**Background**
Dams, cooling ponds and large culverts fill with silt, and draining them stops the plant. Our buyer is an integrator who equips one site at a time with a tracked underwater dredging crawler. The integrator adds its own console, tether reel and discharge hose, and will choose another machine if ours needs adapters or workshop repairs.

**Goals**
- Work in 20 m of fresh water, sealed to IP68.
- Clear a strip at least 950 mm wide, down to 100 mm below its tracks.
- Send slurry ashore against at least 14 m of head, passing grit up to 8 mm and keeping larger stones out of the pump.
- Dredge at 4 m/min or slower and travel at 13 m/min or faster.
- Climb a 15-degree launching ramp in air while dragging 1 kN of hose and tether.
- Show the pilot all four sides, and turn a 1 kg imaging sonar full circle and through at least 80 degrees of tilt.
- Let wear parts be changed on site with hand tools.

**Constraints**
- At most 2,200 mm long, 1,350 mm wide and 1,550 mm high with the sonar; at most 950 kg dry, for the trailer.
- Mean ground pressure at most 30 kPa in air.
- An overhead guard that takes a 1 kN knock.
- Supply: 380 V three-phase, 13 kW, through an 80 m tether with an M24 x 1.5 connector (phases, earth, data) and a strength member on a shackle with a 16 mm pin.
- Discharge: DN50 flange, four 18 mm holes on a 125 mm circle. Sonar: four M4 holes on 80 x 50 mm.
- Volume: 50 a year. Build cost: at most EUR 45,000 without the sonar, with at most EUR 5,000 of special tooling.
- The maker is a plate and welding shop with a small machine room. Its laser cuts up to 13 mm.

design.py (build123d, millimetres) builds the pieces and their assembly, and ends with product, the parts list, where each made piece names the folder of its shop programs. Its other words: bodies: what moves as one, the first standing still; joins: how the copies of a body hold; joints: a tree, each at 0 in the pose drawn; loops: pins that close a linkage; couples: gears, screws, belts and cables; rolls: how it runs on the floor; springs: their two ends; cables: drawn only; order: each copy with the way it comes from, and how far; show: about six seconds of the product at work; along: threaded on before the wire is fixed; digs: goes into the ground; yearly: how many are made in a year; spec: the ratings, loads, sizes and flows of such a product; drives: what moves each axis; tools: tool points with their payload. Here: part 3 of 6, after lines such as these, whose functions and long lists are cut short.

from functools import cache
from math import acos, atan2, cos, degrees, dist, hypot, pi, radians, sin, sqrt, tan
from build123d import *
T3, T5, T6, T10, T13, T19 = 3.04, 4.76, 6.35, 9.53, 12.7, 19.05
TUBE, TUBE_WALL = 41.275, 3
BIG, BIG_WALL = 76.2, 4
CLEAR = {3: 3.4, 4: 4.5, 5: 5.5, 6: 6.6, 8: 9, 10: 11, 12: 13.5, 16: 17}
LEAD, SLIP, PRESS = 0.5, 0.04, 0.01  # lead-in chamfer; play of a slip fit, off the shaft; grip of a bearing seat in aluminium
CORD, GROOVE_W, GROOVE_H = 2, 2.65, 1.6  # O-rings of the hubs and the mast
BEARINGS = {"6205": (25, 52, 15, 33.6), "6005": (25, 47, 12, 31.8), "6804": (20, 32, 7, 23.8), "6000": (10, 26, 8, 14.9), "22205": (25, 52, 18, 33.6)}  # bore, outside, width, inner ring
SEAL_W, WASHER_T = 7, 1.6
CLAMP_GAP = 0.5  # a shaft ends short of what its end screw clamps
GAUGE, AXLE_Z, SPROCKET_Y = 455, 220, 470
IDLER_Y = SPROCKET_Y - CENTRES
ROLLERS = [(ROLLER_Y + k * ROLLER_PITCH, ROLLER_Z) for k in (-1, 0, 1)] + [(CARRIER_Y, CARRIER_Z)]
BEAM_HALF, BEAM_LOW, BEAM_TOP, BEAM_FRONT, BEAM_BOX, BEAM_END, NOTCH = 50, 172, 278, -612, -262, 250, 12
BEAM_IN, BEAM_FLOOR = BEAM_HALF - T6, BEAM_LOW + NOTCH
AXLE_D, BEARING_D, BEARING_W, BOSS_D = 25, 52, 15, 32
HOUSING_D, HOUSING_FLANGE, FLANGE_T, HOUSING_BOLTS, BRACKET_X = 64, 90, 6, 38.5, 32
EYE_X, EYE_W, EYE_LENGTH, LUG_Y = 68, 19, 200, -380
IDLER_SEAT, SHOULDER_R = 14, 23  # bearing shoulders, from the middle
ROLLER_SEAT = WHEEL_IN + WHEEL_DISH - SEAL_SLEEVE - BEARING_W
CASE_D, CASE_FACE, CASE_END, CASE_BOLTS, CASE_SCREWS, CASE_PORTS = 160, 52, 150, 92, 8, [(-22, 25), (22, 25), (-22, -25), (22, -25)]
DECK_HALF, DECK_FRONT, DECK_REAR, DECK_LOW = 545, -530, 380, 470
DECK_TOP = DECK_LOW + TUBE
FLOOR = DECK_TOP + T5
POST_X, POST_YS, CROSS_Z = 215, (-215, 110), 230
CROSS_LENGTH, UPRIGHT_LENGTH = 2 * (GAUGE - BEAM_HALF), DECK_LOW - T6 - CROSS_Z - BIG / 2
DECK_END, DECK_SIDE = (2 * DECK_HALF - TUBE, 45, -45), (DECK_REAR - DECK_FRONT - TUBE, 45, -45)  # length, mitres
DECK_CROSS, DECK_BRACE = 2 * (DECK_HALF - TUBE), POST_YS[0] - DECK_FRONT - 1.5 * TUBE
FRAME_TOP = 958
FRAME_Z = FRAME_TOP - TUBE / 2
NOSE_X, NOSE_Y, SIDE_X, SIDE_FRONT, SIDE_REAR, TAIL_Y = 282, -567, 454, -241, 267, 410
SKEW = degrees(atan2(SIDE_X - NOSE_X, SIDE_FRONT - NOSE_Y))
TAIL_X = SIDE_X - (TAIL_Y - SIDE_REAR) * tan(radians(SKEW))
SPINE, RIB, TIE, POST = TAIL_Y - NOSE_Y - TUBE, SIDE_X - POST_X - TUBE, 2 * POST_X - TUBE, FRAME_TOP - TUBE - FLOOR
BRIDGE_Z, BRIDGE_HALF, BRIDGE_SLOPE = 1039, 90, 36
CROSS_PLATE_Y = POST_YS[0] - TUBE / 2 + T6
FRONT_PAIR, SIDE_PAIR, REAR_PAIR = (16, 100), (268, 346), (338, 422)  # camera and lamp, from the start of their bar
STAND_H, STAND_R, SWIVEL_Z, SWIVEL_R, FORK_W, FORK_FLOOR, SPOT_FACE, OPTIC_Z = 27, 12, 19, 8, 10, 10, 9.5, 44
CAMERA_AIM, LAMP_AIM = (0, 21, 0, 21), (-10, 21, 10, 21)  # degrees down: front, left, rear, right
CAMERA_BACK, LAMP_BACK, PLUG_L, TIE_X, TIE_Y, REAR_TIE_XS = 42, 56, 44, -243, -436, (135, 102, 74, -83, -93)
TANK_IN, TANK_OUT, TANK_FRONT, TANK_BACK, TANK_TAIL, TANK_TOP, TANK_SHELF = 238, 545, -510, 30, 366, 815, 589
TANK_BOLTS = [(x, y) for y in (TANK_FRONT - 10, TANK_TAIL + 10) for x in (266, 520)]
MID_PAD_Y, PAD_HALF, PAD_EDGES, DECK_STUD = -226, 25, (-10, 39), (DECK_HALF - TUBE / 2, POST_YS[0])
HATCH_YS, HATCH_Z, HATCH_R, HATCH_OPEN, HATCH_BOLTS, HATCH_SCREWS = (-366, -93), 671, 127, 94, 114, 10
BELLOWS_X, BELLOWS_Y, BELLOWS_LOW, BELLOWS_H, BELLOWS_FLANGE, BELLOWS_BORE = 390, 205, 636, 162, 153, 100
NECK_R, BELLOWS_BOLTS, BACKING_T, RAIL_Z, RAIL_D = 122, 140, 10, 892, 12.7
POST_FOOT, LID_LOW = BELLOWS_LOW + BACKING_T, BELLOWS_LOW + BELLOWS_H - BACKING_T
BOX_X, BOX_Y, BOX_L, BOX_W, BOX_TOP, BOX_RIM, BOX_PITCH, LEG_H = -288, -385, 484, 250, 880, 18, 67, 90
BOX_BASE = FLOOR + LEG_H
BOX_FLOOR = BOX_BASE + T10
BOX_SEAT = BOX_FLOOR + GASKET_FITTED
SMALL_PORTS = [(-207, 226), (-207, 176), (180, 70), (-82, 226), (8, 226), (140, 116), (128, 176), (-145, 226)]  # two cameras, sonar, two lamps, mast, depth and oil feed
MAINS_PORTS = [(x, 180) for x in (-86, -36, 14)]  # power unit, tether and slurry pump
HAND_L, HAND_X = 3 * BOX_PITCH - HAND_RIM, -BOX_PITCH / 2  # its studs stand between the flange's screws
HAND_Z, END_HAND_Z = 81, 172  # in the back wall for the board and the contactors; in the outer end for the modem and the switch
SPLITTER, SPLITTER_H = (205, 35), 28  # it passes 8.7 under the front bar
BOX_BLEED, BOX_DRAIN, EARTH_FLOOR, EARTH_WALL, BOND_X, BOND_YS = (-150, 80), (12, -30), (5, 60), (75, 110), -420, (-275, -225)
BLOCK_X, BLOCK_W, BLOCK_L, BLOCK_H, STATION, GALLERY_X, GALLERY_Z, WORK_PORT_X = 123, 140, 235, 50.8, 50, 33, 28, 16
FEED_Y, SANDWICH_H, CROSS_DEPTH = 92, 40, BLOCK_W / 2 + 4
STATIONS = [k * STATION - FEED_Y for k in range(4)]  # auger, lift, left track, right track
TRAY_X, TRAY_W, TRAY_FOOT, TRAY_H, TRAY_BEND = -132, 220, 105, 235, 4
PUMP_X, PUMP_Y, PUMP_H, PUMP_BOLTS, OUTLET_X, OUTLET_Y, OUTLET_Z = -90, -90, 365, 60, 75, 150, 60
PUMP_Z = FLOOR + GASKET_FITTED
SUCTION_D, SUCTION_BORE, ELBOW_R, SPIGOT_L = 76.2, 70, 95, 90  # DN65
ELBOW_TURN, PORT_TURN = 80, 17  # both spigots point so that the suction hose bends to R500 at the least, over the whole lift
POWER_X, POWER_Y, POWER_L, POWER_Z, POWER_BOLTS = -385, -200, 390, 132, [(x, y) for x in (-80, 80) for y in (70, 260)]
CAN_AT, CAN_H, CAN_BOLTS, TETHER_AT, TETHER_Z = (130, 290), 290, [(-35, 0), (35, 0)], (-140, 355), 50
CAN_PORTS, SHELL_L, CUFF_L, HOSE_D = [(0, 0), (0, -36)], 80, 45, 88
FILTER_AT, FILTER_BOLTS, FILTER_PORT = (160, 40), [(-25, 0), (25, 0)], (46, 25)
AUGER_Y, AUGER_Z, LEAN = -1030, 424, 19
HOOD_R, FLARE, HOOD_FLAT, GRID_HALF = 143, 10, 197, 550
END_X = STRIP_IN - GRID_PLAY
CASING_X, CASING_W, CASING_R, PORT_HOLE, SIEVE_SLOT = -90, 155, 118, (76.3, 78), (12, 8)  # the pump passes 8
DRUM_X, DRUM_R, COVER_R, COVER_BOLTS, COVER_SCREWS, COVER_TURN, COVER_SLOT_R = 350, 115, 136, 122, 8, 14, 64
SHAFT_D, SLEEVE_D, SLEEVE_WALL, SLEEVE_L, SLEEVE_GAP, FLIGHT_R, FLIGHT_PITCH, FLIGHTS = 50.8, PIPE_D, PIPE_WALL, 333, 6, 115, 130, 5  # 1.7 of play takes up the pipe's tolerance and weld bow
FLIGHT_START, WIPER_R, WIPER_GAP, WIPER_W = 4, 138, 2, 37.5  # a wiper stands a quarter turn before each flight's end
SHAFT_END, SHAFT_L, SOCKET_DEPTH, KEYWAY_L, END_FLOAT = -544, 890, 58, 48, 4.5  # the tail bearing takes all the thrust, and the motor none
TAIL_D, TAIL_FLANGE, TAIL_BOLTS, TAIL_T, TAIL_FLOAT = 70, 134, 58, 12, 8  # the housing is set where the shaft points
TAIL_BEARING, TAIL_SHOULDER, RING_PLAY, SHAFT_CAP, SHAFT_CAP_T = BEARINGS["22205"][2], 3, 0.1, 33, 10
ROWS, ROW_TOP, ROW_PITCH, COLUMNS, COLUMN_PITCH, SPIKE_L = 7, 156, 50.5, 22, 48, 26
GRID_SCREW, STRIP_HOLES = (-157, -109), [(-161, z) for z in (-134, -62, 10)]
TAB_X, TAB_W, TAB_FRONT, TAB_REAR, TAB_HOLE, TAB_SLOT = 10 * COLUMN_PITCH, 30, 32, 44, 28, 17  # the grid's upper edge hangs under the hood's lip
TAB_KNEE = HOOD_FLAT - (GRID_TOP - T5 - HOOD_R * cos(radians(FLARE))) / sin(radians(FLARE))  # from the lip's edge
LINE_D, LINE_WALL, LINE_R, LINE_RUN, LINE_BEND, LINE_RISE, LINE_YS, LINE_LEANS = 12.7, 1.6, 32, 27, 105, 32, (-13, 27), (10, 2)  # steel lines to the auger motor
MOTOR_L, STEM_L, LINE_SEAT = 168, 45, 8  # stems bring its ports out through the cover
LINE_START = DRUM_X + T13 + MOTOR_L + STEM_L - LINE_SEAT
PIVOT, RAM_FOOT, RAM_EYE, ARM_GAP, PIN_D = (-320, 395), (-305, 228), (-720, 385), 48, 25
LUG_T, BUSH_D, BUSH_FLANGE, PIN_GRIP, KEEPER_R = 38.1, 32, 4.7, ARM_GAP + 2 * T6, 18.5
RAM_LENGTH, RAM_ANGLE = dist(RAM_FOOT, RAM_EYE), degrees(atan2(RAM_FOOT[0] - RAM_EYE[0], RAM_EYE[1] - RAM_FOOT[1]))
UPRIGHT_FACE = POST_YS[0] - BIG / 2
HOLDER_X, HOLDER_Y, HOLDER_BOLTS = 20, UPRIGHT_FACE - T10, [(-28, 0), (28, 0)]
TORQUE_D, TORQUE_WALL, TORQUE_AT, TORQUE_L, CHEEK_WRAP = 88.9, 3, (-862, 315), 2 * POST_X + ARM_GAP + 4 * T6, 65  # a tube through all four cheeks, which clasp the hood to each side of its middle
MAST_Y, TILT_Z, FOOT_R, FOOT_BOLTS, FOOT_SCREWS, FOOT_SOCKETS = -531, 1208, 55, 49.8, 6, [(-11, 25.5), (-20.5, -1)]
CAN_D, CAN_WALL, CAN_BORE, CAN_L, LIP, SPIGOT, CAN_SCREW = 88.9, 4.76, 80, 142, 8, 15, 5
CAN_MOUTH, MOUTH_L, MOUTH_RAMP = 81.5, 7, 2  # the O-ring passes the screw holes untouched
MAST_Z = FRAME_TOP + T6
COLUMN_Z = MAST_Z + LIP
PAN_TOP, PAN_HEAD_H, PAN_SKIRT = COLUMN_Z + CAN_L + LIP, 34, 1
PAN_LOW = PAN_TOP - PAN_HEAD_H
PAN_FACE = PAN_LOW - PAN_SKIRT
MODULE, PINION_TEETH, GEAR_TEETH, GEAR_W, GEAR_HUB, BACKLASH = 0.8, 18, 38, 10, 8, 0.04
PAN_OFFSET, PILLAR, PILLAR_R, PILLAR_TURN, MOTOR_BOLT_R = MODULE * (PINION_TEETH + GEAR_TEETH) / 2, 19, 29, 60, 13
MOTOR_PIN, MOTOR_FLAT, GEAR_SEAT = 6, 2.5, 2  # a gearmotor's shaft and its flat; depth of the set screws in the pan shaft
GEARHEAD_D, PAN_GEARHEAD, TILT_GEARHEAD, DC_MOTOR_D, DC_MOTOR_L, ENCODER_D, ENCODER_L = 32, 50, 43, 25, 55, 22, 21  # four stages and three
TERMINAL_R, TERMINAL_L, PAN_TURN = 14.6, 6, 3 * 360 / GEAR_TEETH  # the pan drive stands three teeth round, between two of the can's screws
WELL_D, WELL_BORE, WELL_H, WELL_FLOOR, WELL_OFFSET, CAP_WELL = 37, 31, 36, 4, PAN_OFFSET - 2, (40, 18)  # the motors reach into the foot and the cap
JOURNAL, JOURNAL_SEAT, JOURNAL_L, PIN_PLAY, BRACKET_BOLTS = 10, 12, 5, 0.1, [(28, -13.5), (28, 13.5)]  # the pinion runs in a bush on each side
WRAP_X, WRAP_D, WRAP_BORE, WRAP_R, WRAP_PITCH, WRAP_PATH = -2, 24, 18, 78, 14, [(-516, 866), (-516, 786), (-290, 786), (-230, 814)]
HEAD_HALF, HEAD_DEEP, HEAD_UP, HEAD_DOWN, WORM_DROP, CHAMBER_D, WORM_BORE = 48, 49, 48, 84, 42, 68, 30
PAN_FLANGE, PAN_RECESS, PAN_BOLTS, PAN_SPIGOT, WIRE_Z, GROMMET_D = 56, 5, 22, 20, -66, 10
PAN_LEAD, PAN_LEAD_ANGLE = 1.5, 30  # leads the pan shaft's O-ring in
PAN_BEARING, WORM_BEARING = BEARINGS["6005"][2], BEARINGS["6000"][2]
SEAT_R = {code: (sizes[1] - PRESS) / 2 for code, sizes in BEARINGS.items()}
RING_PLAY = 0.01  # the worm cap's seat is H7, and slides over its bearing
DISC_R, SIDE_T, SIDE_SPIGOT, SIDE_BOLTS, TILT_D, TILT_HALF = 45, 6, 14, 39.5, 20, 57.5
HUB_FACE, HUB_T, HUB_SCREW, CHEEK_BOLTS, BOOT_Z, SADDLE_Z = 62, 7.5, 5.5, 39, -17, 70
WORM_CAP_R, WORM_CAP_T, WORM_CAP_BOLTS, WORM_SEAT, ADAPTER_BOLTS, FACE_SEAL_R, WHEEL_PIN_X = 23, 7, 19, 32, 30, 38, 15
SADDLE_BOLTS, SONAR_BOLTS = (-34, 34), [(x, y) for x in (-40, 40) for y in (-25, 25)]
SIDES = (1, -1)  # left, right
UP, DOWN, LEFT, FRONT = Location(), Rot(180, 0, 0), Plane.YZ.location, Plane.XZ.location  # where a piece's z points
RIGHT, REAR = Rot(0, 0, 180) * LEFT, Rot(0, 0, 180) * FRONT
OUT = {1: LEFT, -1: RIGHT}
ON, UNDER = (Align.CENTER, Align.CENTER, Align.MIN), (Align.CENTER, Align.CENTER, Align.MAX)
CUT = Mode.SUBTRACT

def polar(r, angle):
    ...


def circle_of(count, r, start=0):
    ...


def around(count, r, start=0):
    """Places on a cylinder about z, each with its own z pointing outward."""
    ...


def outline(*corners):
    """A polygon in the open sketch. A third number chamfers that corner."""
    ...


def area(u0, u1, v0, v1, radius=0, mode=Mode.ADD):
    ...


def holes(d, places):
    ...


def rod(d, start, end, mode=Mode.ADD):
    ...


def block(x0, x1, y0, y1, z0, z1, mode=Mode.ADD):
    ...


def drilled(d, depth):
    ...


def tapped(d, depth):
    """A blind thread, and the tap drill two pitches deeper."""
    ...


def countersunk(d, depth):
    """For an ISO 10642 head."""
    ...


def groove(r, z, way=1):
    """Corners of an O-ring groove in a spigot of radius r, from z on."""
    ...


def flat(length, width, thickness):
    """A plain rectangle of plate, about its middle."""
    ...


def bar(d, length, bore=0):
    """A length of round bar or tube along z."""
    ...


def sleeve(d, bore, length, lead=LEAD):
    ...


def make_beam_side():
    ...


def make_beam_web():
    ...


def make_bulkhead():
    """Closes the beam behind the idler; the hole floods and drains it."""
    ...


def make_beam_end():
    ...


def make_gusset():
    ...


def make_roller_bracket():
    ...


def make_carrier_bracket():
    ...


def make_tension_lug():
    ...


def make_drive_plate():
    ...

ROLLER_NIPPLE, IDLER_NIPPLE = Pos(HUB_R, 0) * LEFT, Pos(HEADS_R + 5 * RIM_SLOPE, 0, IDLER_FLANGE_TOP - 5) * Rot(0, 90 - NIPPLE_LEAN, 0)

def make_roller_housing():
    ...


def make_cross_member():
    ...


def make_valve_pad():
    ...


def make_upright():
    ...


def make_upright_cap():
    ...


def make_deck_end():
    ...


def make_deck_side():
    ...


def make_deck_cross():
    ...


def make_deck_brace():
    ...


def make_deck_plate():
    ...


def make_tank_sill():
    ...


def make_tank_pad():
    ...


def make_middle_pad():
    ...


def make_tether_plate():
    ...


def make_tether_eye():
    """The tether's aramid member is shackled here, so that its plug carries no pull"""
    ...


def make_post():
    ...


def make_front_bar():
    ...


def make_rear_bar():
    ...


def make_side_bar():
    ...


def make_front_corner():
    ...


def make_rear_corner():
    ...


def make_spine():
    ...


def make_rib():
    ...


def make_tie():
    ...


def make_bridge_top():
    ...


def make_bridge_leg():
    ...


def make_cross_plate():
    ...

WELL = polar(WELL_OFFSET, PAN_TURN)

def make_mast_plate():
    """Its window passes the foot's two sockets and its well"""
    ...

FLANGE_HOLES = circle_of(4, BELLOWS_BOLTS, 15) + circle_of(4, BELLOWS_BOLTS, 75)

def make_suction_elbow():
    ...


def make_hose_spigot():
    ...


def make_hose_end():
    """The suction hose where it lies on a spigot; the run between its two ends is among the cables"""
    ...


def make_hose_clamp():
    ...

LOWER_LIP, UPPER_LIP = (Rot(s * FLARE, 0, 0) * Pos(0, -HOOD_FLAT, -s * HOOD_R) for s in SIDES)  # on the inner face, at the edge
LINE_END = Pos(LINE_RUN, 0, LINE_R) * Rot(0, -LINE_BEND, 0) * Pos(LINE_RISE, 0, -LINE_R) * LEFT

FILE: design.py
# ---------------------------------------------------------------- lift
@cache
def make_arm_cheek():
    (y, z), (eye_y, eye_z), (tube_y, tube_z) = PIVOT, RAM_EYE, TORQUE_AT
    upper, lower = (Vector(AUGER_Y, AUGER_Z) + polar(HOOD_R + T3 + T6, s * CHEEK_WRAP - LEAN) for s in SIDES)
    with BuildPart() as part:
        with BuildSketch():
            with BuildLine():
                Polyline((y, z + 38), (y - 280, z + 40), (eye_y - 95, z + 70), upper, (AUGER_Y, AUGER_Z), lower, (tube_y + 15, tube_z - 58), (eye_y, eye_z - 45), (y, z - 38))
                ThreePointArc((y, z - 38), (y + 38, z), (y, z + 38))
            make_face()
            holes(2 * (HOOD_R + T3), [(AUGER_Y, AUGER_Z)])
            holes(TORQUE_D + 0.4, [TORQUE_AT])
            holes(64, [(eye_y - 89, z + 11)])  # lightens it
            holes(PIN_D + 0.25, [PIVOT, RAM_EYE])
            holes(6, [(y, z + KEEPER_R), (eye_y, eye_z + KEEPER_R)])
        extrude(amount=T6 / 2, both=True)
    return part.part


@cache
def make_torque_tube():
    """Ties the arms together, so that a stone under one end of the lip doesn't twist the hood."""
    return bar(TORQUE_D, TORQUE_L, TORQUE_D - 2 * TORQUE_WALL)


@cache
def make_tube_cap():
    """Keeps silt out of the torque tube; the hole vents the weld and drains the tube."""
    with BuildPart() as part:
        with BuildSketch():
            Circle((TORQUE_D - TORQUE_WALL) / 2)
            holes(6, [(0, -34)])
        extrude(amount=T3 / 2, both=True)
    return part.part


@cache
def make_arm_web():
    return flat(ARM_GAP, 220, T6)


@cache
def make_pivot_lug():
    reach = UPRIGHT_FACE - PIVOT[0]
    with BuildPart() as part:
        with BuildSketch():
            with BuildLine():
                Polyline((0, 34), (reach, 48), (reach, -48), (0, -34))
                ThreePointArc((0, -34), (-34, 0), (0, 34))
            make_face()
            holes(BUSH_D, [(0, 0)])
        extrude(amount=LUG_T / 2, both=True)
        chamfer(part.edges().filter_by(GeomType.CIRCLE).sort_by(SortBy.RADIUS)[:2], LEAD)
    return part.part


@cache
def make_ram_lug():
    with BuildPart() as part:
        with BuildSketch():
            area(0, UPRIGHT_FACE - RAM_FOOT[0], -28, 28)
            Circle(28)
            holes(PIN_D + 0.25, [(0, 0)])
            holes(6, [(0, KEEPER_R)])
        extrude(amount=T6 / 2, both=True)
    return part.part


@cache
def make_pivot_bush():
    r = BUSH_D / 2 + 0.02
    with BuildPart() as part:
        with BuildSketch(Plane.XZ):
            outline((PIN_D / 2, -18, LEAD), (r, -18, LEAD), (r, 0), (21, 0), (21, BUSH_FLANGE, LEAD), (PIN_D / 2, BUSH_FLANGE, LEAD))
        revolve(axis=Axis.Z)
    return part.part


@cache
def make_lift_pin():
    """A screw through its head keeps it in, and keeps it from turning in the fork."""
    r = PIN_D / 2 - 0.035
    with BuildPart() as part:
        with BuildSketch(Plane.XZ):
            outline((0, -3), (r, -3, 2), (r, PIN_GRIP), (25, PIN_GRIP, LEAD), (25, PIN_GRIP + 6, LEAD), (0, PIN_GRIP + 6))
        revolve(axis=Axis.Z)
        with Locations((0, KEEPER_R)):
            Hole(CLEAR[6] / 2)
    return part.part


@cache
def make_ram_barrel():
    """Bore 40, rod 25, along z from the foot pin; both ports lie in the block near the foot."""
    with BuildPart() as part:
        rod(50, 34, 235)
        block(-18, 18, -15, 15, 0, 34)
        block(-15, 15, 15, 46, 50, 105)
        with Locations(LEFT):
            rod(44, -ARM_GAP / 2 + 0.3, ARM_GAP / 2 - 0.3)
            Hole(PIN_D / 2)
        rod(40, 58, 190, CUT)
        rod(25.1, 190, 235, CUT)
    return part.part


@cache
def make_ram_rod():
    with BuildPart() as part:
        rod(25, -300, 0)
        rod(39.9, -300, -275)
        with Locations(LEFT):
            rod(44, -ARM_GAP / 2 + 0.3, ARM_GAP / 2 - 0.3)
            Hole(PIN_D / 2)
    return part.part


@cache
def make_holding_valve():
    with BuildPart() as part:
        Box(76, 60, 44, align=ON)
        with Locations(*HOLDER_BOLTS):
            Hole(CLEAR[6] / 2)
    return part.part

# ---------------------------------------------------------------- pan and tilt
SPIGOT_R, ROOT_R = (CAN_BORE - SLIP) / 2, CAN_MOUTH / 2 - 0.05
SPIGOT_SEAL = 9.5  # from the lip to the O-ring's groove


def can_spigot(z, way=1):
    """Corners of a spigot for the can, from its lip at z to its end."""
    root = [(ROOT_R, z), (ROOT_R, z + way * (MOUTH_L - 0.2)), (SPIGOT_R, z + way * (MOUTH_L + MOUTH_RAMP - 0.3))]
    return [*root, *groove(SPIGOT_R, z + way * SPIGOT_SEAL, way), (SPIGOT_R, z + way * SPIGOT, 1)]


def can_screws(z, r=CAN_D / 2):
    return [Pos(0, 0, z) * at for at in around(4, r, 0)]


@cache
def make_drive_can():
    inner, seat, mouth = CAN_D / 2 - CAN_WALL, CAN_BORE / 2, CAN_MOUTH / 2
    end = [(inner, SPIGOT + 3), (seat, SPIGOT + 2), (seat, MOUTH_L + MOUTH_RAMP), (mouth, MOUTH_L), (mouth, 0, LEAD), (CAN_D / 2, 0)]
    with BuildPart() as part:
        with BuildSketch(Plane.XZ):
            outline(*end, *[(r, CAN_L - z, *c) for r, z, *c in end[::-1]])
        revolve(axis=Axis.Z)
        with Locations(*can_screws(CAN_SCREW), *can_screws(CAN_L - CAN_SCREW)):
            countersunk(3, 6)
    return part.part


@cache
def make_mast_foot():
    """The pan motor and its leads reach down into a well, behind the front bar"""
    with BuildPart() as part:
        with BuildSketch(Plane.XZ):
            outline((0, 0), (FOOT_R, 0, LEAD), (FOOT_R, LIP, LEAD), *can_spigot(LIP), (0, LIP + SPIGOT))
        revolve(axis=Axis.Z)
        with Locations(*[(x, y, LIP) for x, y in circle_of(FOOT_SCREWS, FOOT_BOLTS)]):
            countersunk(4, LIP)
        with Locations(*can_screws(LIP + CAN_SCREW, ROOT_R)):
            tapped(3, 7)
        with Locations(*FOOT_SOCKETS):
            Hole(8)
        with Locations(WELL):
            rod(WELL_D, -WELL_H, 0)
            rod(WELL_BORE, WELL_FLOOR - WELL_H, LIP + SPIGOT, CUT)
    return part.part


@cache
def make_can_cap():
    with BuildPart() as part:
        with BuildSketch(Plane.XZ):
            outline((0, 0), (CAN_D / 2, 0, 1.5), (CAN_D / 2, LIP), *can_spigot(LIP), (0, LIP + SPIGOT))
        revolve(axis=Axis.Z)
        with Locations((0, 0, LIP + SPIGOT)):
            drilled(*CAP_WELL)
        with Locations(*can_screws(LIP + CAN_SCREW, ROOT_R)):
            tapped(3, 7)
    return part.part


@cache
def make_pan_head():
    """From the top, z = 0, down: the seal and two 6005 bearings. The motor's pillars and the pinion's bracket stand on its far face."""
    seat, face = SEAT_R["6005"], PAN_HEAD_H + PAN_SKIRT
    with BuildPart() as part:
        with BuildSketch(Plane.XZ):
            outline((seat, 0, LEAD), (CAN_D / 2, 0, 1), (CAN_D / 2, LIP), *can_spigot(LIP), (38, LIP + SPIGOT), (38, face, LEAD), (seat, face, LEAD),
                    (seat, PAN_HEAD_H - PAN_BEARING), (20.5, PAN_HEAD_H - PAN_BEARING), (20.5, LIP + PAN_BEARING), (seat, LIP + PAN_BEARING))
        revolve(axis=Axis.Z)
        with Locations(*can_screws(LIP + CAN_SCREW, ROOT_R)):
            tapped(3, 7)
        with Locations(*[Rot(0, 0, -PAN_TURN) * Pos(x, y, face) for x, y in circle_of(3, PILLAR_R, PILLAR_TURN) + BRACKET_BOLTS]):
            tapped(4, 13)
    return part.part


PAN_FLANGE_Z = TILT_Z - HEAD_DOWN + PAN_RECESS - FLANGE_T
GEAR_Z, PAN_MOTOR_Z = PAN_LOW - GEAR_HUB - GEAR_W, PAN_FACE - PILLAR - T5


@cache
def make_pan_shaft():
    """Hollow for the cable; z = 0 is the underside of its flange."""
    upper, lower, end = PAN_TOP - LIP - PAN_FLANGE_Z, PAN_LOW - PAN_FLANGE_Z + 0.2, GEAR_Z - PAN_FLANGE_Z
    r, nose = (PAN_SPIGOT - SLIP) / 2, FLANGE_T + 8
    with BuildPart() as part:
        with BuildSketch(Plane.XZ):
            outline((6, end, LEAD), (r, end, LEAD), (r, lower), (12.5, lower, LEAD), (12.5, upper), (14, upper, LEAD), (14, 0), (PAN_FLANGE / 2, 0, LEAD), (PAN_FLANGE / 2, FLANGE_T, LEAD),
                    (r, FLANGE_T), *groove(r, FLANGE_T + 2.5), (r, nose, LEAD), (6, nose, LEAD))
        revolve(axis=Axis.Z)
        with Locations(*[Pos(*p) * DOWN for p in circle_of(4, PAN_BOLTS, 45)]):
            countersunk(4, FLANGE_T)
        with Locations(*[Pos(0, 0, lower - 0.2 - GEAR_HUB / 2) * at for at in around(2, r, 90)]):
            drilled(4.1, GEAR_SEAT)
    return part.part


def spur(teeth):
    """An involute wheel of 20 degrees, not yet bored; a tooth lies on +x."""
    pitch = MODULE * teeth / 2
    base, root, tip = pitch * cos(radians(20)), pitch - 1.25 * MODULE, pitch + MODULE
    involute = lambda r: tan(acos(min(base / r, 1))) - acos(min(base / r, 1))
    half = lambda r: degrees((pi * MODULE / 2 - BACKLASH) / (2 * pitch) + involute(pitch) - involute(r))
    radii = (root, (root + tip) / 2, tip)
    with BuildPart() as part:
        with BuildSketch():
            with BuildLine():
                for at in (360 * k / teeth for k in range(teeth)):
                    for side in SIDES:
                        ThreePointArc(*[polar(r, at + side * half(r)) for r in radii])
                    RadiusArc(polar(tip, at + half(tip)), polar(tip, at - half(tip)), tip)
                    RadiusArc(polar(root, at + 360 / teeth - half(root)), polar(root, at + half(root)), root)
            make_face()
        extrude(amount=GEAR_W)
    return part.part


@cache
def make_pan_gear():
    """Its two set screws stand in holes of the shaft, as pins."""
    blank = spur(GEAR_TEETH)
    with BuildPart() as part:
        add(blank)
        rod(28, GEAR_W, GEAR_W + GEAR_HUB)
        with Locations(*[Pos(0, 0, GEAR_W + GEAR_HUB / 2) * at for at in around(2, 14, 90)]):
            drilled(4, 14)
        Hole(PAN_SPIGOT / 2)
    return part.part


@cache
def make_pan_pinion():
    """Its journals carry the tooth force. The flat in its bore carries the torque, with play enough to leave the motor's shaft unbent."""
    blank, r = spur(PINION_TEETH), (JOURNAL - SLIP) / 2
    low, high = PAN_MOTOR_Z - GEAR_Z + 0.2, PAN_FACE - GEAR_Z - 0.2
    with BuildPart() as part:
        add(blank)
        with BuildSketch(Plane.XZ):
            outline((0, low), (r, low, 0.3), (r, low + JOURNAL_L), (6, low + JOURNAL_L), (6, high - JOURNAL_L), (r, high - JOURNAL_L), (r, high, 0.3), (0, high))
        revolve(axis=Axis.Z)
        with BuildSketch():
            Circle((MOTOR_PIN + PIN_PLAY) / 2)
            area(-MOTOR_PIN, MOTOR_PIN, MOTOR_FLAT + PIN_PLAY / 2, MOTOR_PIN, mode=CUT)
        extrude(amount=2 * GEAR_W, both=True, mode=CUT)
    return part.part


@cache
def make_pinion_bracket():
    with BuildPart() as part:
        with BuildSketch():
            area(14.5, 34, -19.5, 19.5, 4)
            holes(JOURNAL_SEAT, [(PAN_OFFSET, 0)])
        extrude(amount=T5)
        with Locations(*[(x, y, T5) for x, y in BRACKET_BOLTS]):
            countersunk(4, T5)
    return part.part


def motor_plate(offset, bore, bolts, cable):
    with BuildPart() as part:
        with BuildSketch():
            Circle(39.3)
            holes(bore, [(offset, 0)])
            holes(GROMMET_D, [cable])
            holes(CLEAR[4], bolts)
        extrude(amount=T5)
        with Locations(*[(offset + x, y, T5) for x, y in circle_of(4, MOTOR_BOLT_R, 45)]):
            countersunk(3, T5)
    return part.part


@cache
def make_pan_motor_plate():
    return motor_plate(PAN_OFFSET, JOURNAL_SEAT, circle_of(3, PILLAR_R, PILLAR_TURN), (0, 0))


@cache
def make_tilt_motor_plate():
    return motor_plate(0, 10, circle_of(4, ADAPTER_BOLTS, 45), (0, WIRE_Z + WORM_DROP))


@cache
def make_grommet():
    """Its head lies on z = 0."""
    with BuildPart() as part:
        rod(GROMMET_D + 2.4, -1.2, 0)
        rod(GROMMET_D, 0, T5)
        rod(GROMMET_D + 0.8, T5, T5 + 1)
        Hole(4.25)
    return part.part


@cache
def make_pillar():
    return sleeve(9, CLEAR[4], PILLAR)


@cache
def make_gearmotor(gearhead):
    """Gearhead, motor and encoder, one behind the other. The leads of both end on a terminal block toward -x."""
    rear = -gearhead - DC_MOTOR_L
    with BuildPart() as part:
        rod(GEARHEAD_D, -gearhead, 0)
        rod(DC_MOTOR_D, rear, -gearhead)
        rod(ENCODER_D, rear - ENCODER_L, rear)
        block(-TERMINAL_R - 2, 0, -4, 4, rear, rear + TERMINAL_L)
        rod(6.1, -10, 0, CUT)
        with PolarLocations(MOTOR_BOLT_R, 4, 45):
            drilled(3, 7)
    return part.part


@cache
def make_gearmotor_shaft():
    with BuildPart() as part:
        rod(MOTOR_PIN - SLIP / 2, -9.9, 22)
        block(-3, 3, MOTOR_FLAT, 3, 0, 22, CUT)
    return part.part


@cache
def make_tilt_block():
    """About the tilt axis. The worm lies along y under the wheel's chamber; the cable ways meet over the pan shaft."""
    with BuildPart() as part:
        block(-HEAD_HALF, HEAD_HALF, -HEAD_DEEP, HEAD_DEEP, -HEAD_DOWN, HEAD_UP)
        with Locations(LEFT):
            Hole(CHAMBER_D / 2)
        with Locations(Pos(0, 0, -WORM_DROP) * REAR):
            Hole(WORM_BORE / 2)
        with Locations(*[Pos(s * HEAD_HALF, 0) * OUT[s] for s in SIDES]):
            Cone(CHAMBER_D / 2, CHAMBER_D / 2 + 1, 1, align=UNDER, mode=CUT)
            with Locations(*circle_of(4, SIDE_BOLTS, 45)):
                tapped(4, 10)
        with Locations(Pos(0, -HEAD_DEEP, -WORM_DROP) * FRONT):
            Cone(WORM_BORE / 2, WORM_BORE / 2 + LEAD, LEAD, align=UNDER, mode=CUT)
            with Locations(*circle_of(4, WORM_CAP_BOLTS, 45)):
                tapped(3, 8)
        with Locations(Pos(0, HEAD_DEEP, -WORM_DROP) * REAR):
            Cone(WORM_BORE / 2, WORM_BORE / 2 + LEAD, LEAD, align=UNDER, mode=CUT)
            with Locations(*circle_of(4, ADAPTER_BOLTS, 45)):
                tapped(4, 9)
        with BuildSketch(Plane(Pos(0, HEAD_DEEP, -WORM_DROP) * REAR)):
            Circle(FACE_SEAL_R + GROOVE_W / 2)
            Circle(FACE_SEAL_R - GROOVE_W / 2, mode=CUT)
        extrude(amount=-GROOVE_H, mode=CUT)
        with Locations(Pos(0, 0, -HEAD_DOWN) * DOWN):
            drilled(PAN_FLANGE + 0.4, PAN_RECESS)
            drilled(PAN_SPIGOT, HEAD_DOWN + WIRE_Z + 5)
            with Locations((0, 0, -PAN_RECESS)):
                Cone(PAN_SPIGOT / 2, PAN_SPIGOT / 2 + PAN_LEAD * tan(radians(PAN_LEAD_ANGLE)), PAN_LEAD, align=UNDER, mode=CUT)
            with Locations(*[(x, y, -PAN_RECESS) for x, y in circle_of(4, PAN_BOLTS, 45)]):
                tapped(4, 10)
        with Locations(Pos(0, HEAD_DEEP, WIRE_Z) * REAR):
            drilled(8.5, HEAD_DEEP)
        with Locations(Pos(-HEAD_HALF, 0, WIRE_Z) * RIGHT):
            drilled(8.5, HEAD_HALF)
            drilled(10, 10)
    return part.part


@cache
def make_side_cover():
    """z = 0 on the block's side: a 6804 bearing inside, and a lip seal outside."""
    r, seat = (CHAMBER_D - SLIP) / 2, SEAT_R["6804"]
    with BuildPart() as part:
        with BuildSketch(Plane.XZ):
            outline((15, SIDE_T, LEAD), (DISC_R, SIDE_T, LEAD), (DISC_R, 0), (r, 0), *groove(r, -5, -1), (r, -SIDE_SPIGOT, 1), (seat, -SIDE_SPIGOT, LEAD),
                    (seat, 7 - SIDE_SPIGOT), (14, 7 - SIDE_SPIGOT), (14, SIDE_T - SEAL_W), (15, SIDE_T - SEAL_W))
        revolve(axis=Axis.Z)
        with Locations(*[(x, y, SIDE_T) for x, y in circle_of(4, SIDE_BOLTS, 45)]):
            countersunk(4, SIDE_T)
    return part.part


@cache
def make_tilt_shaft():
    shoulder = HEAD_HALF - SIDE_SPIGOT
    side = [(0, TILT_HALF), (TILT_D / 2, TILT_HALF, LEAD), (TILT_D / 2, shoulder), (12 - SLIP / 2, shoulder, LEAD)]
    with BuildPart() as part:
        with BuildSketch(Plane.XZ):
            outline(*side, *[(u, -v, *c) for u, v, *c in side[::-1]])
        revolve(axis=Axis.Z)
        with Locations(Pos(0, 0, TILT_HALF), Pos(0, 0, -TILT_HALF) * DOWN), Locations(*circle_of(2, HUB_SCREW, 90)):
            tapped(4, 11)
        with Locations(Pos(0, 0, WHEEL_PIN_X) * LEFT):
            Hole(2.5)
    return part.part


CHEEK_HOLES = circle_of(8, CHEEK_BOLTS, -90)[1:]


@cache
def make_tilt_hub():
    seat = TILT_HALF - HUB_FACE + HUB_T
    with BuildPart() as part:
        with BuildSketch(Plane.XZ):
            outline((0, seat), (TILT_D / 2 + 0.05, seat), (TILT_D / 2 + 0.05, 0, LEAD), (DISC_R, 0, LEAD), (DISC_R, HUB_T, LEAD), (0, HUB_T))
        revolve(axis=Axis.Z)
        with Locations(*[(x, y, HUB_T) for x, y in circle_of(2, HUB_SCREW, 90)]):
            countersunk(4, HUB_T)
        with Locations(*CHEEK_HOLES):
            Hole(2)
        with Locations((0, BOOT_Z - 10)):
            Hole(3)
    return part.part


@cache
def make_cheek():
    top = SADDLE_Z + T10
    with BuildPart() as part:
        with BuildSketch():
            with BuildLine():
                Polyline((DISC_R, 0), (DISC_R, 42), (51, 48), (51, top), (-51, top), (-51, 48), (-DISC_R, 42), (-DISC_R, 0))
                ThreePointArc((-DISC_R, 0), (0, -DISC_R), (DISC_R, 0))
            make_face()
            area(-11, 11, -2 * DISC_R, 14, 5, CUT)
            holes(CLEAR[4], CHEEK_HOLES)
        extrude(amount=T6)
        with Locations(*[(y, SADDLE_Z + T10 / 2, T6) for y in SADDLE_BOLTS]):
            countersunk(4, T6)
    return part.part


@cache
def make_sonar_saddle():
    with BuildPart() as part:
        Box(2 * HUB_FACE, 102, T10, align=ON)
        with Locations(*[Pos(*p) * DOWN for p in SONAR_BOLTS]):
            countersunk(4, T10)
        with Locations(*[Pos(s * HUB_FACE, y, T10 / 2) * OUT[s] for s in SIDES for y in SADDLE_BOLTS]):
            tapped(4, 10)
    return part.part


@cache
def make_worm_cap():
    r, seat, inner = (WORM_BORE - SLIP) / 2, (BEARINGS["6000"][1] + RING_PLAY) / 2, WORM_SEAT - HEAD_DEEP
    with BuildPart() as part:
        with BuildSketch(Plane.XZ):
            outline((0, WORM_CAP_T), (WORM_CAP_R, WORM_CAP_T, LEAD), (WORM_CAP_R, 0), (r, 0), *groove(r, -3, -1), (r, inner, LEAD), (seat, inner, LEAD), (seat, inner + WORM_BEARING),
                    (10.5, inner + WORM_BEARING), (10.5, inner + WORM_BEARING + 2), (0, inner + WORM_BEARING + 2))
        revolve(axis=Axis.Z)
        with Locations(*circle_of(4, WORM_CAP_BOLTS, 45)):
            Hole(CLEAR[3] / 2)
    return part.part


@cache
def make_can_adapter():
    """Joins the tilt motor's can to the back of the block, and holds the worm's rear bearing."""
    r, seat, inner = (WORM_BORE - SLIP) / 2, SEAT_R["6000"], WORM_SEAT - HEAD_DEEP
    with BuildPart() as part:
        with BuildSketch(Plane.XZ):
            outline((8, inner + WORM_BEARING + 1), (10.5, inner + WORM_BEARING + 1), (10.5, inner + WORM_BEARING), (seat, inner + WORM_BEARING), (seat, inner, LEAD),
                    (r, inner, LEAD), (r, 0), (CAN_D / 2, 0, LEAD), (CAN_D / 2, LIP), *can_spigot(LIP), (8, LIP + SPIGOT, LEAD))
        revolve(axis=Axis.Z)
        with Locations(*circle_of(4, ADAPTER_BOLTS, 45)):
            Hole(CLEAR[4] / 2)
        with Locations((0, WIRE_Z + WORM_DROP)):
            Hole(6)
        with Locations(*[Rot(0, 0, 20) * at for at in can_screws(LIP + CAN_SCREW, ROOT_R)]):
            tapped(3, 7)
    return part.part


TILT_MOTOR = HEAD_DEEP + LIP + SPIGOT + T5


@cache
def make_worm():
    """With a D socket for the gearmotor. It and its wheel are drawn at their pitch diameters, without teeth"""
    side = [(5, WORM_SEAT), (6, WORM_SEAT), (6, 18), (12, 18, 1)]
    with BuildPart() as part:
        with BuildSketch(Plane.XZ):
            outline((0, TILT_MOTOR - 7), (5, TILT_MOTOR - 7, LEAD), *side, *[(u, -v, *c) for u, v, *c in side[::-1]], (5, -WORM_SEAT - WORM_BEARING, LEAD), (0, -WORM_SEAT - WORM_BEARING))
        revolve(axis=Axis.Z)
        with BuildSketch(Plane.XY.offset(TILT_MOTOR)):
            Circle(3)
            area(-3, 3, -3, -2.52, mode=CUT)
        extrude(amount=-23, mode=CUT)
    return part.part


@cache
def make_worm_wheel():
    with BuildPart() as part:
        rod(59.6, -8, 8)
        rod(36, 8, 22)
        Hole(12)
        with Locations(Pos(0, 0, WHEEL_PIN_X) * LEFT):
            Hole(2.5)
    return part.part


def sonar_section():
    outline((-62, 0, 4), (62, 0, 4), (62, 54), (44, 74), (-44, 74), (-62, 54))


@cache
def make_sonar():
    with BuildPart() as part:
        with BuildSketch(Plane.XZ.offset(-58)):
            sonar_section()
        extrude(amount=106)
        fillet(part.edges().filter_by(Axis.Y).group_by(Axis.Z)[-1], 10)
        with Locations(Pos(-30, 58, 30) * REAR):
            rod(18, 0, 22)
        with Locations(*[Pos(*p) * DOWN for p in SONAR_BOLTS]):
            drilled(4, 8)
    return part.part


@cache
def make_sonar_face():
    with BuildPart() as part:
        with BuildSketch(Plane.XZ.offset(48)):
            sonar_section()
        extrude(amount=12)
        with BuildSketch(Plane.XY.offset(42)):  # the curved transmitter
            with BuildLine():
                ThreePointArc((-40, -60), (0, -76), (40, -60))
                Line((-40, -60), (40, -60))
            make_face()
        extrude(amount=26)
        for y, length, height in ((60, 122, 42), (86, 112, 28)):
            with BuildSketch(Plane.XZ.offset(y)), Locations((0, 23)):
                RectangleRounded(length, height, 12)
        loft()
    return part.part


@cache
def make_sonar_array():
    with BuildPart() as part:
        with BuildSketch(Plane.XZ.offset(86)), Locations((0, 23)):
            SlotOverall(108, 24)
            SlotOverall(96, 11, mode=CUT)
        extrude(amount=2.5)
    return part.part


@cache
def make_cable_boot():
    """Leads the sonar's cable off along the tilt axis."""
    with BuildPart() as part:
        block(-9, 9, BOOT_Z - 18, 9, 0, 14)
        rod(18, 14, 34)
        with Locations((0, 0, 34)):
            Cone(9, 5, 20, align=ON)
        with Locations((0, BOOT_Z - 10)):
            Hole(CLEAR[6] / 2)
    return part.part


@cache
def make_spiral_wrap():
    """Round the mast's two leads; the gap between its turns is drawn as slanted rings"""
    with BuildPart() as gap:
        rod(WRAP_D + 4, -1, 1)
        rod(WRAP_D - 3, -1, 1, CUT)
    with BuildPart() as part:
        with BuildLine(Plane.YZ) as line:
            FilletPolyline(*WRAP_PATH, radius=WRAP_R)
        with BuildSketch(Plane((0, *WRAP_PATH[0]))):
            Circle(WRAP_D / 2)
            Circle(WRAP_BORE / 2, mode=CUT)
        path = line.wire()
        sweep(path=path)
        turns = round(path.length / WRAP_PITCH)
        with Locations(*[Plane(path @ (k / turns), x_dir=(1, 0, 0), z_dir=path % (k / turns)).location * Rot(12, 0, 0) for k in range(1, turns)]):
            add(gap.part, mode=CUT)
    return part.part


# ---------------------------------------------------------------- cameras and lamps: each looks along -y from its swivel
AIM = Pos(0, 0, OPTIC_Z) * FRONT


@cache
def make_stand():
    """A fork that the swivel screw draws shut on the lug."""
    with BuildPart() as part:
        with BuildSketch(Plane.XZ):
            outline((0, 0), (17, 0), (17, 2), (STAND_R, 7), (STAND_R, STAND_H, LEAD), (0, STAND_H))
        revolve(axis=Axis.Z)
        block(-FORK_W / 2, FORK_W / 2, -STAND_R, STAND_R, FORK_FLOOR, STAND_H, CUT)
        rod(6, 0, FORK_FLOOR, CUT)
        with Locations(Pos(0, 0, SWIVEL_Z) * LEFT):
            rod(5, -STAND_R, 0, CUT)
            rod(CLEAR[5], 0, STAND_R, CUT)
            rod(10, SPOT_FACE, STAND_R, CUT)
    return part.part


def optic(back, corners, screws=()):
    """A housing with its lug below and its plug behind."""
    with BuildPart() as part:
        with BuildSketch(Plane.XY.offset(OPTIC_Z)):
            outline(*corners, (11, back), (11, back + PLUG_L / 2), (6, back + PLUG_L), (0, back + PLUG_L))
        revolve(axis=Axis((0, 0, OPTIC_Z), (0, 1, 0)))
        with BuildSketch(Plane.YZ):
            area(-SWIVEL_R, SWIVEL_R, 0, OPTIC_Z)
            Circle(SWIVEL_R)
            holes(CLEAR[5], [(0, 0)])
        extrude(amount=FORK_W / 2, both=True)
        for start, end in screws:
            with Locations(AIM), PolarLocations(27.5, 8):
                rod(4.5, start, end)
    return part.part


@cache
def make_camera():
    corners = [(0, -60), (22, -60), (22, -64), (33, -64, 1.5), (33, -50), (30, -50), (30, CAMERA_BACK - 10), (33, CAMERA_BACK - 10), (33, CAMERA_BACK, 1.5)]
    return optic(CAMERA_BACK, corners, [(64, 65.5), (-CAMERA_BACK - 1.5, -CAMERA_BACK)])


@cache
def make_lamp():
    return optic(LAMP_BACK, [(0, -60), (26, -60), (26, -68), (34, -68, 3), (34, -42), (28, -30), (28, LAMP_BACK - 12), (30, LAMP_BACK - 12), (30, LAMP_BACK, 1.5)])


@cache
def make_camera_window():
    with BuildPart() as part, Locations(AIM):
        rod(44, 60, 63)
    return part.part


@cache
def make_lamp_reflector():
    with BuildPart() as part, Locations(AIM):
        rod(52, 60, 66)
        with Locations((0, 0, 66), *[(x, y, 66) for x, y in circle_of(6, 16.5)]):
            Cone(2.5, 7.5, 5, align=UNDER, mode=CUT)
    return part.part


@cache
def make_cable_tie():
    """Round a frame tube along x, and one cable under it."""
    h = TUBE / 2
    with BuildPart() as part:
        with BuildSketch(Plane.YZ):
            outline((-h, h), (h, h), (h, -h), (5, -h - 9), (-5, -h - 9), (-h, -h))
            loop = fillet(vertices(), 3)
            offset(amount=1.2)
            add(loop, mode=CUT)
        extrude(amount=2.4, both=True)
        block(-3.5, 3.5, h, h + 5.5, -h + 4, -h + 11)
    return part.part


# ---------------------------------------------------------------- places
BOTH = (UP, DOWN)
TRACKS = [Pos(s * GAUGE, 0) for s in SIDES]
AXLES = [t * Pos(0, y, z) * LEFT * Rot(0, 0, 180 * (z > AXLE_Z)) for t in TRACKS for y, z in ROLLERS]
IDLERS = [t * Pos(0, IDLER_Y, AXLE_Z) * LEFT for t in TRACKS]
DRIVES = [Pos(s * GAUGE, SPROCKET_Y, AXLE_Z) * OUT[s] for s in SIDES]
LUGS = [t * Pos(s * EYE_X, LUG_Y, AXLE_Z) for t in TRACKS for s in SIDES]
SEATS = [at * end * Pos(0, 0, ROLLER_SEAT) for at in AXLES for end in BOTH] + [at * end * Pos(0, 0, IDLER_SEAT) for at in IDLERS for end in BOTH]
NIPPLES = [at * ROLLER_NIPPLE for at in AXLES] + [at * IDLER_NIPPLE for at in IDLERS]
NODES = [(s * POST_X, y) for y in POST_YS for s in SIDES]
STAND_UP = Rot(0, -90, 0)
BARS = [Pos(-NOSE_X, NOSE_Y, FRAME_Z), Pos(SIDE_X, SIDE_FRONT, FRAME_Z) * Rot(0, 0, 90), Pos(TAIL_X, TAIL_Y, FRAME_Z) * Rot(0, 0, 180), Pos(-SIDE_X, SIDE_REAR, FRAME_Z) * Rot(0, 0, -90)]
STANDS = [at * Pos(pair[k], 0, TUBE / 2) for k in (0, 1) for at, pair in zip(BARS, (FRONT_PAIR, SIDE_PAIR, REAR_PAIR, SIDE_PAIR))]
OPTICS = [at * Pos(0, 0, SWIVEL_Z) * Rot(aim, 0, 0) for at, aim in zip(STANDS, CAMERA_AIM + LAMP_AIM)]
CAMERAS, LAMPS = OPTICS[:4], OPTICS[4:]
CABLE_TIES = [Pos(TIE_X, NOSE_Y, FRAME_Z), Pos(-POST_X, TIE_Y, FRAME_Z) * Rot(0, 0, 90), *[Pos(x, POST_YS[1], FRAME_Z) for x in REAR_TIE_XS]]
HATCHES = [Pos(TANK_OUT, y, HATCH_Z) * LEFT for y in HATCH_YS]
BELLOWS, POWER = Pos(BELLOWS_X, BELLOWS_Y), Pos(POWER_X, POWER_Y, FLOOR)
POSTS = [BELLOWS * Rot(0, 0, 45 + 90 * k) * Pos(BELLOWS_BOLTS, 0) for k in range(4)]
FLANGE_BOLTS = [BELLOWS * Pos(*p, z) * way for z, way in ((POST_FOOT, UP), (LID_LOW, DOWN)) for p in FLANGE_HOLES]
BOX = Pos(BOX_X, BOX_Y)
MANIFOLD = BOX * Pos(BLOCK_X, 0, BOX_SEAT)
VALVES = [MANIFOLD * Pos(0, y, BLOCK_H + stack * SANDWICH_H) for y, stack in zip(STATIONS, (2, 1, 1, 1))]
TRAY = BOX * Pos(TRAY_X, 0, BOX_FLOOR)
BACK_WALL = BOX * Pos(0, BOX_W / 2, BOX_SEAT + T6)
PUMP = Pos(PUMP_X, PUMP_Y, PUMP_Z)
OUTLET = PUMP * Pos(OUTLET_X, OUTLET_Y, OUTLET_Z) * REAR
HEAD_AT = Pos(0, AUGER_Y, AUGER_Z) * Rot(-LEAN, 0, 0)
TAIL, AUGER = HEAD_AT * Pos(-END_X, 0) * RIGHT, HEAD_AT * Pos(SHAFT_END, 0) * LEFT
TAIL_SEAT, TAIL_COVER = AUGER * Pos(0, 0, -CLAMP_GAP), TAIL * Pos(0, 0, TAIL_T)
SLEEVES = [at * Pos(0, 0, BEARING_W) for at in SEATS] + [TAIL_SEAT * Pos(0, 0, TAIL_BEARING)]
SEAL_BORES = SLEEVES[:-1] + [SLEEVES[-1] * Pos(0, 0, TAIL_SHOULDER)]
SIEVES = [HEAD_AT * Pos(CASING_X + s * (CASING_W / 2 - T6), 0) * OUT[s] * Rot(0, 0, turn) for s in SIDES for turn in (0, 180)]
WIPERS = [HEAD_AT * Pos(CASING_X + s * (CASING_W / 2 + WIPER_GAP + WIPER_W / 2), 0) * LEFT * Rot(0, 0, 90 * s) * Pos((SLEEVE_D / 2 + WIPER_R) / 2, 0) * REAR for s in SIDES]
STEMS = [HEAD_AT * Pos(DRUM_X + T13 + MOTOR_L, y, COVER_SLOT_R) * LEFT for y in LINE_YS]
LINES = [HEAD_AT * Pos(LINE_START, y, COVER_SLOT_R) * Rot(-lean, 0, 0) for y, lean in zip(LINE_YS, LINE_LEANS)]
FERRULES = [at * LINE_END for at in LINES]
ROW_ZS = [ROW_TOP - k * ROW_PITCH for k in range(ROWS)]
COLUMN_XS = [((COLUMNS - 1) / 2 - k) * COLUMN_PITCH for k in range(COLUMNS)]
PINS = [Pos(s * POST_X, *p) * OUT[s] * Pos(0, 0, -PIN_GRIP / 2) for p in (PIVOT, RAM_FOOT, RAM_EYE) for s in SIDES]
RAMS = [Pos(s * POST_X, *RAM_FOOT) * Rot(RAM_ANGLE, 0, 0) for s in SIDES]
CHEEK_XS = [s * POST_X + k * (ARM_GAP + T6) / 2 for s in SIDES for k in SIDES]
MAST, TILT = Pos(0, MAST_Y), Pos(0, MAST_Y, TILT_Z)
MAST_INLET, SONAR_INLET = (MAST * Pos(*p, MAST_Z) for p in FOOT_SOCKETS)
TILT_ENDS = [TILT * OUT[s] for s in SIDES]
WORM, WORM_FRONT = (TILT * Pos(0, 0, -WORM_DROP) * way for way in (REAR, FRONT))
CANS = [MAST * Pos(0, 0, COLUMN_Z), WORM * Pos(0, 0, HEAD_DEEP + LIP) * Rot(0, 0, 20)]
PAN_DRIVE = MAST * Rot(0, 0, PAN_TURN)
PINION = PAN_DRIVE * Pos(PAN_OFFSET, 0) * Rot(0, 0, 180 / PINION_TEETH)
GEARMOTORS = [PAN_DRIVE * Pos(PAN_OFFSET, 0, PAN_MOTOR_Z), WORM * Pos(0, 0, TILT_MOTOR) * DOWN * Rot(0, 0, -90)]
SONAR = TILT * Pos(0, 0, SADDLE_Z + T10)

SPIGOTS = [Pos(PUMP_X, PUMP_Y - ELBOW_R, DECK_TOP) * Rot(-ELBOW_TURN, 0, 0) * Pos(0, ELBOW_R) * DOWN, HEAD_AT * Rot(PORT_TURN, 0, 0) * Pos(CASING_X, HOOD_R - 7) * REAR]
HOLDER, TETHER_FACE = Pos(HOLDER_X, HOLDER_Y, CROSS_Z) * FRONT, Pos(TETHER_AT[0], TETHER_AT[1] + T6, FLOOR + TETHER_Z) * REAR
SMALL, MAINS = ([BACK_WALL * Pos(x, 0, z) * REAR for x, z in ports] for ports in (SMALL_PORTS, MAINS_PORTS))
RIGHT_CAMERA, REAR_CAMERA, SONAR_PLUG, REAR_LAMP, RIGHT_LAMP, MAST_PLUG, DEPTH_PLUG, FEED = SMALL
MOTOR_PLUG, TETHER_PLUG, PUMP_PLUG = MAINS
END_WALL, FILTER = BOX * Pos(-BOX_L / 2, 0, BOX_SEAT + T6), Pos(*FILTER_AT, FLOOR)
HAND_HOLES = [BACK_WALL * Pos(HAND_X, 0, HAND_Z) * REAR, END_WALL * Pos(0, 0, END_HAND_Z) * RIGHT]
SPLIT, BLEED = (BOX * Pos(*p, BOX_TOP) for p in (SPLITTER, BOX_BLEED))
EARTHS = [BOX * Pos(*EARTH_FLOOR, BOX_FLOOR) * Rot(0, 0, -90), BACK_WALL * Pos(EARTH_WALL[0], -T5, EARTH_WALL[1]) * FRONT * Rot(0, 0, -90)]
EARTHS += [Pos(BOND_X, BOND_YS[0], BOX_BASE) * DOWN, Pos(BOND_X, BOND_YS[1], FLOOR)]
TABS = [HEAD_AT * UPPER_LIP * Pos(s * TAB_X, TAB_KNEE) for s in SIDES]
SIDE_SCREWS, TOP_SCREWS = [HEAD_AT * Pos(s * GRID_HALF, *GRID_SCREW) * OUT[s] for s in SIDES], [at * Pos(0, TAB_HOLE, T3 + WASHER_T) for at in TABS]


def behind(at, thickness):
    """On the far side of the wall that a screw or fitting stands on."""
    return at * Pos(0, 0, -thickness) * DOWN


def along(at, z):
    return at * Pos(0, 0, z)


if __name__ == "__main__":
    assembly = Compound(children=[
        *[t * Pos(s * (BEAM_HALF - T6 / 2) - T6 / 2, 0) * LEFT * make_beam_side() for t in TRACKS for s in SIDES],  # Beam side
        *[along(t, z) * make_beam_web() for t in TRACKS for z in (BEAM_FLOOR, BEAM_TOP - T6)],  # Beam web
        *[t * Pos(0, BEAM_BOX) * FRONT * make_bulkhead() for t in TRACKS],  # Bulkhead
        *[t * Pos(0, BEAM_END) * REAR * make_beam_end() for t in TRACKS],  # Beam end
        *[t * Pos(s * (BEAM_HALF - T6 / 2), BEAM_END, BEAM_TOP) * LEFT * make_gusset() for t in TRACKS for s in SIDES],  # Gusset
        *[along(at, s * (BRACKET_X - T6 / 2)) * make_roller_bracket() for at in AXLES[:3] + AXLES[4:7] for s in SIDES],  # Roller bracket
        *[along(at, s * (BRACKET_X - T6 / 2)) * make_carrier_bracket() for at in AXLES[3::4] for s in SIDES],  # Carrier bracket
        *[t * Pos(s * BEAM_HALF, LUG_Y, AXLE_Z) * way * make_tension_lug() for t in TRACKS for s, way in ((1, FRONT), (-1, REAR))],  # Tension lug
        *[Pos(s * (GAUGE - CASE_FACE - T13 / 2), SPROCKET_Y, AXLE_Z) * LEFT * make_drive_plate() for s in SIDES],  # Drive plate
        *[Pos(-CROSS_LENGTH / 2, y, CROSS_Z) * make_cross_member() for y in POST_YS],  # Cross member
        along(HOLDER, -T10) * make_valve_pad(),  # Valve pad-1
        *[Pos(x, y, CROSS_Z + BIG / 2) * STAND_UP * make_upright() for x, y in NODES],  # Upright
        *[Pos(x, y, DECK_LOW - T6) * make_upright_cap() for x, y in NODES],  # Upright cap
        *[Pos(s * POST_X, *PIVOT) * LEFT * make_pivot_lug() for s in SIDES],  # Pivot lug
        *[Pos(x, *RAM_FOOT) * LEFT * make_ram_lug() for x in CHEEK_XS],  # Ram lug
        *[Pos(0, (DECK_FRONT + DECK_REAR) / 2, DECK_LOW + TUBE / 2) * Rot(0, 0, a) * Pos(-DECK_END[0] / 2, -DECK_SIDE[0] / 2) * make_deck_end() for a in (0, 180)],  # Deck end
        *[Pos(0, (DECK_FRONT + DECK_REAR) / 2, DECK_LOW + TUBE / 2) * Rot(0, 0, a) * Pos(-DECK_SIDE[0] / 2, -DECK_END[0] / 2) * make_deck_side() for a in (90, -90)],  # Deck side
        *[Pos(-DECK_CROSS / 2, y, DECK_LOW + TUBE / 2) * make_deck_cross() for y in POST_YS],  # Deck cross
        *[Pos(s * POST_X, DECK_FRONT + TUBE, DECK_LOW + TUBE / 2) * Rot(0, 0, 90) * make_deck_brace() for s in SIDES],  # Deck brace
        Pos(0, 0, DECK_TOP) * make_deck_plate(),  # Deck plate-1
        Pos(0, TANK_BOLTS[0][1], DECK_TOP) * make_tank_sill(),  # Tank sill-1
        *[Pos(x, y, DECK_TOP) * Rot(0, 0, 180) * make_tank_pad() for x, y in TANK_BOLTS[2:]],  # Tank pad
        Pos(DECK_HALF - TUBE / 2, MID_PAD_Y, DECK_TOP) * make_middle_pad(),  # Middle pad-1
        Pos(*DECK_STUD, DECK_LOW) * DOWN * bar(6, 12),  # Deck stud-1
        Pos(*TETHER_AT, FLOOR) * REAR * make_tether_plate(),  # Tether plate-1
        Pos(TETHER_AT[0], DECK_REAR, DECK_LOW + TUBE / 2) * LEFT * make_tether_eye(),  # Tether eye-1
        PUMP * Pos(0, 0, DECK_TOP - PUMP_Z) * make_suction_elbow(),  # Suction elbow-1
        *[at * make_hose_spigot() for at in SPIGOTS],  # Hose spigot
        *[along(at, SPIGOT_L - CUFF_L) * make_hose_end() for at in SPIGOTS],  # Hose end
        *[along(at, SPIGOT_L - CUFF_L / 2) * make_hose_clamp() for at in SPIGOTS],  # Hose clamp
        *[Pos(x, y, FLOOR) * STAND_UP * make_post() for x, y in NODES],  # Post
        BARS[0] * make_front_bar(),  # Front bar-1
        BARS[2] * make_rear_bar(),  # Rear bar-1
        *[at * make_side_bar() for at in BARS[1::2]],  # Side bar
        *[Pos(s * NOSE_X, NOSE_Y, FRAME_Z) * Rot(0, 0, 90 - s * SKEW) * way * make_front_corner() for s, way in zip(SIDES, BOTH)],  # Front corner
        *[Pos(s * SIDE_X, SIDE_REAR, FRAME_Z) * Rot(0, 0, 90 + s * SKEW) * way * make_rear_corner() for s, way in zip(SIDES, BOTH)],  # Rear corner
        *[Pos(s * POST_X, NOSE_Y + TUBE / 2, FRAME_Z) * Rot(0, 0, 90) * make_spine() for s in SIDES],  # Spine
        *[Pos(s * (POST_X + TUBE / 2), y, FRAME_Z) * Rot(0, 0, 90 - s * 90) * make_rib() for y in POST_YS for s in SIDES],  # Rib
        Pos(-TIE / 2, POST_YS[1], FRAME_Z) * make_tie(),  # Tie-1
        Pos(0, CROSS_PLATE_Y) * FRONT * make_cross_plate(),  # Cross plate-1
        *[Pos(-BRIDGE_HALF, y, BRIDGE_Z) * FRONT * make_bridge_top() for y in POST_YS],  # Bridge top
        *[Pos(0, y, BRIDGE_Z) * way * Pos(BRIDGE_HALF, 0) * Rot(0, 0, -BRIDGE_SLOPE) * make_bridge_leg() for y in POST_YS for way in (FRONT, REAR)],  # Bridge leg
        along(MAST, FRAME_TOP) * make_mast_plate(),  # Mast plate-1

        *[at * make_roller_housing() for at in AXLES],  # Roller housing
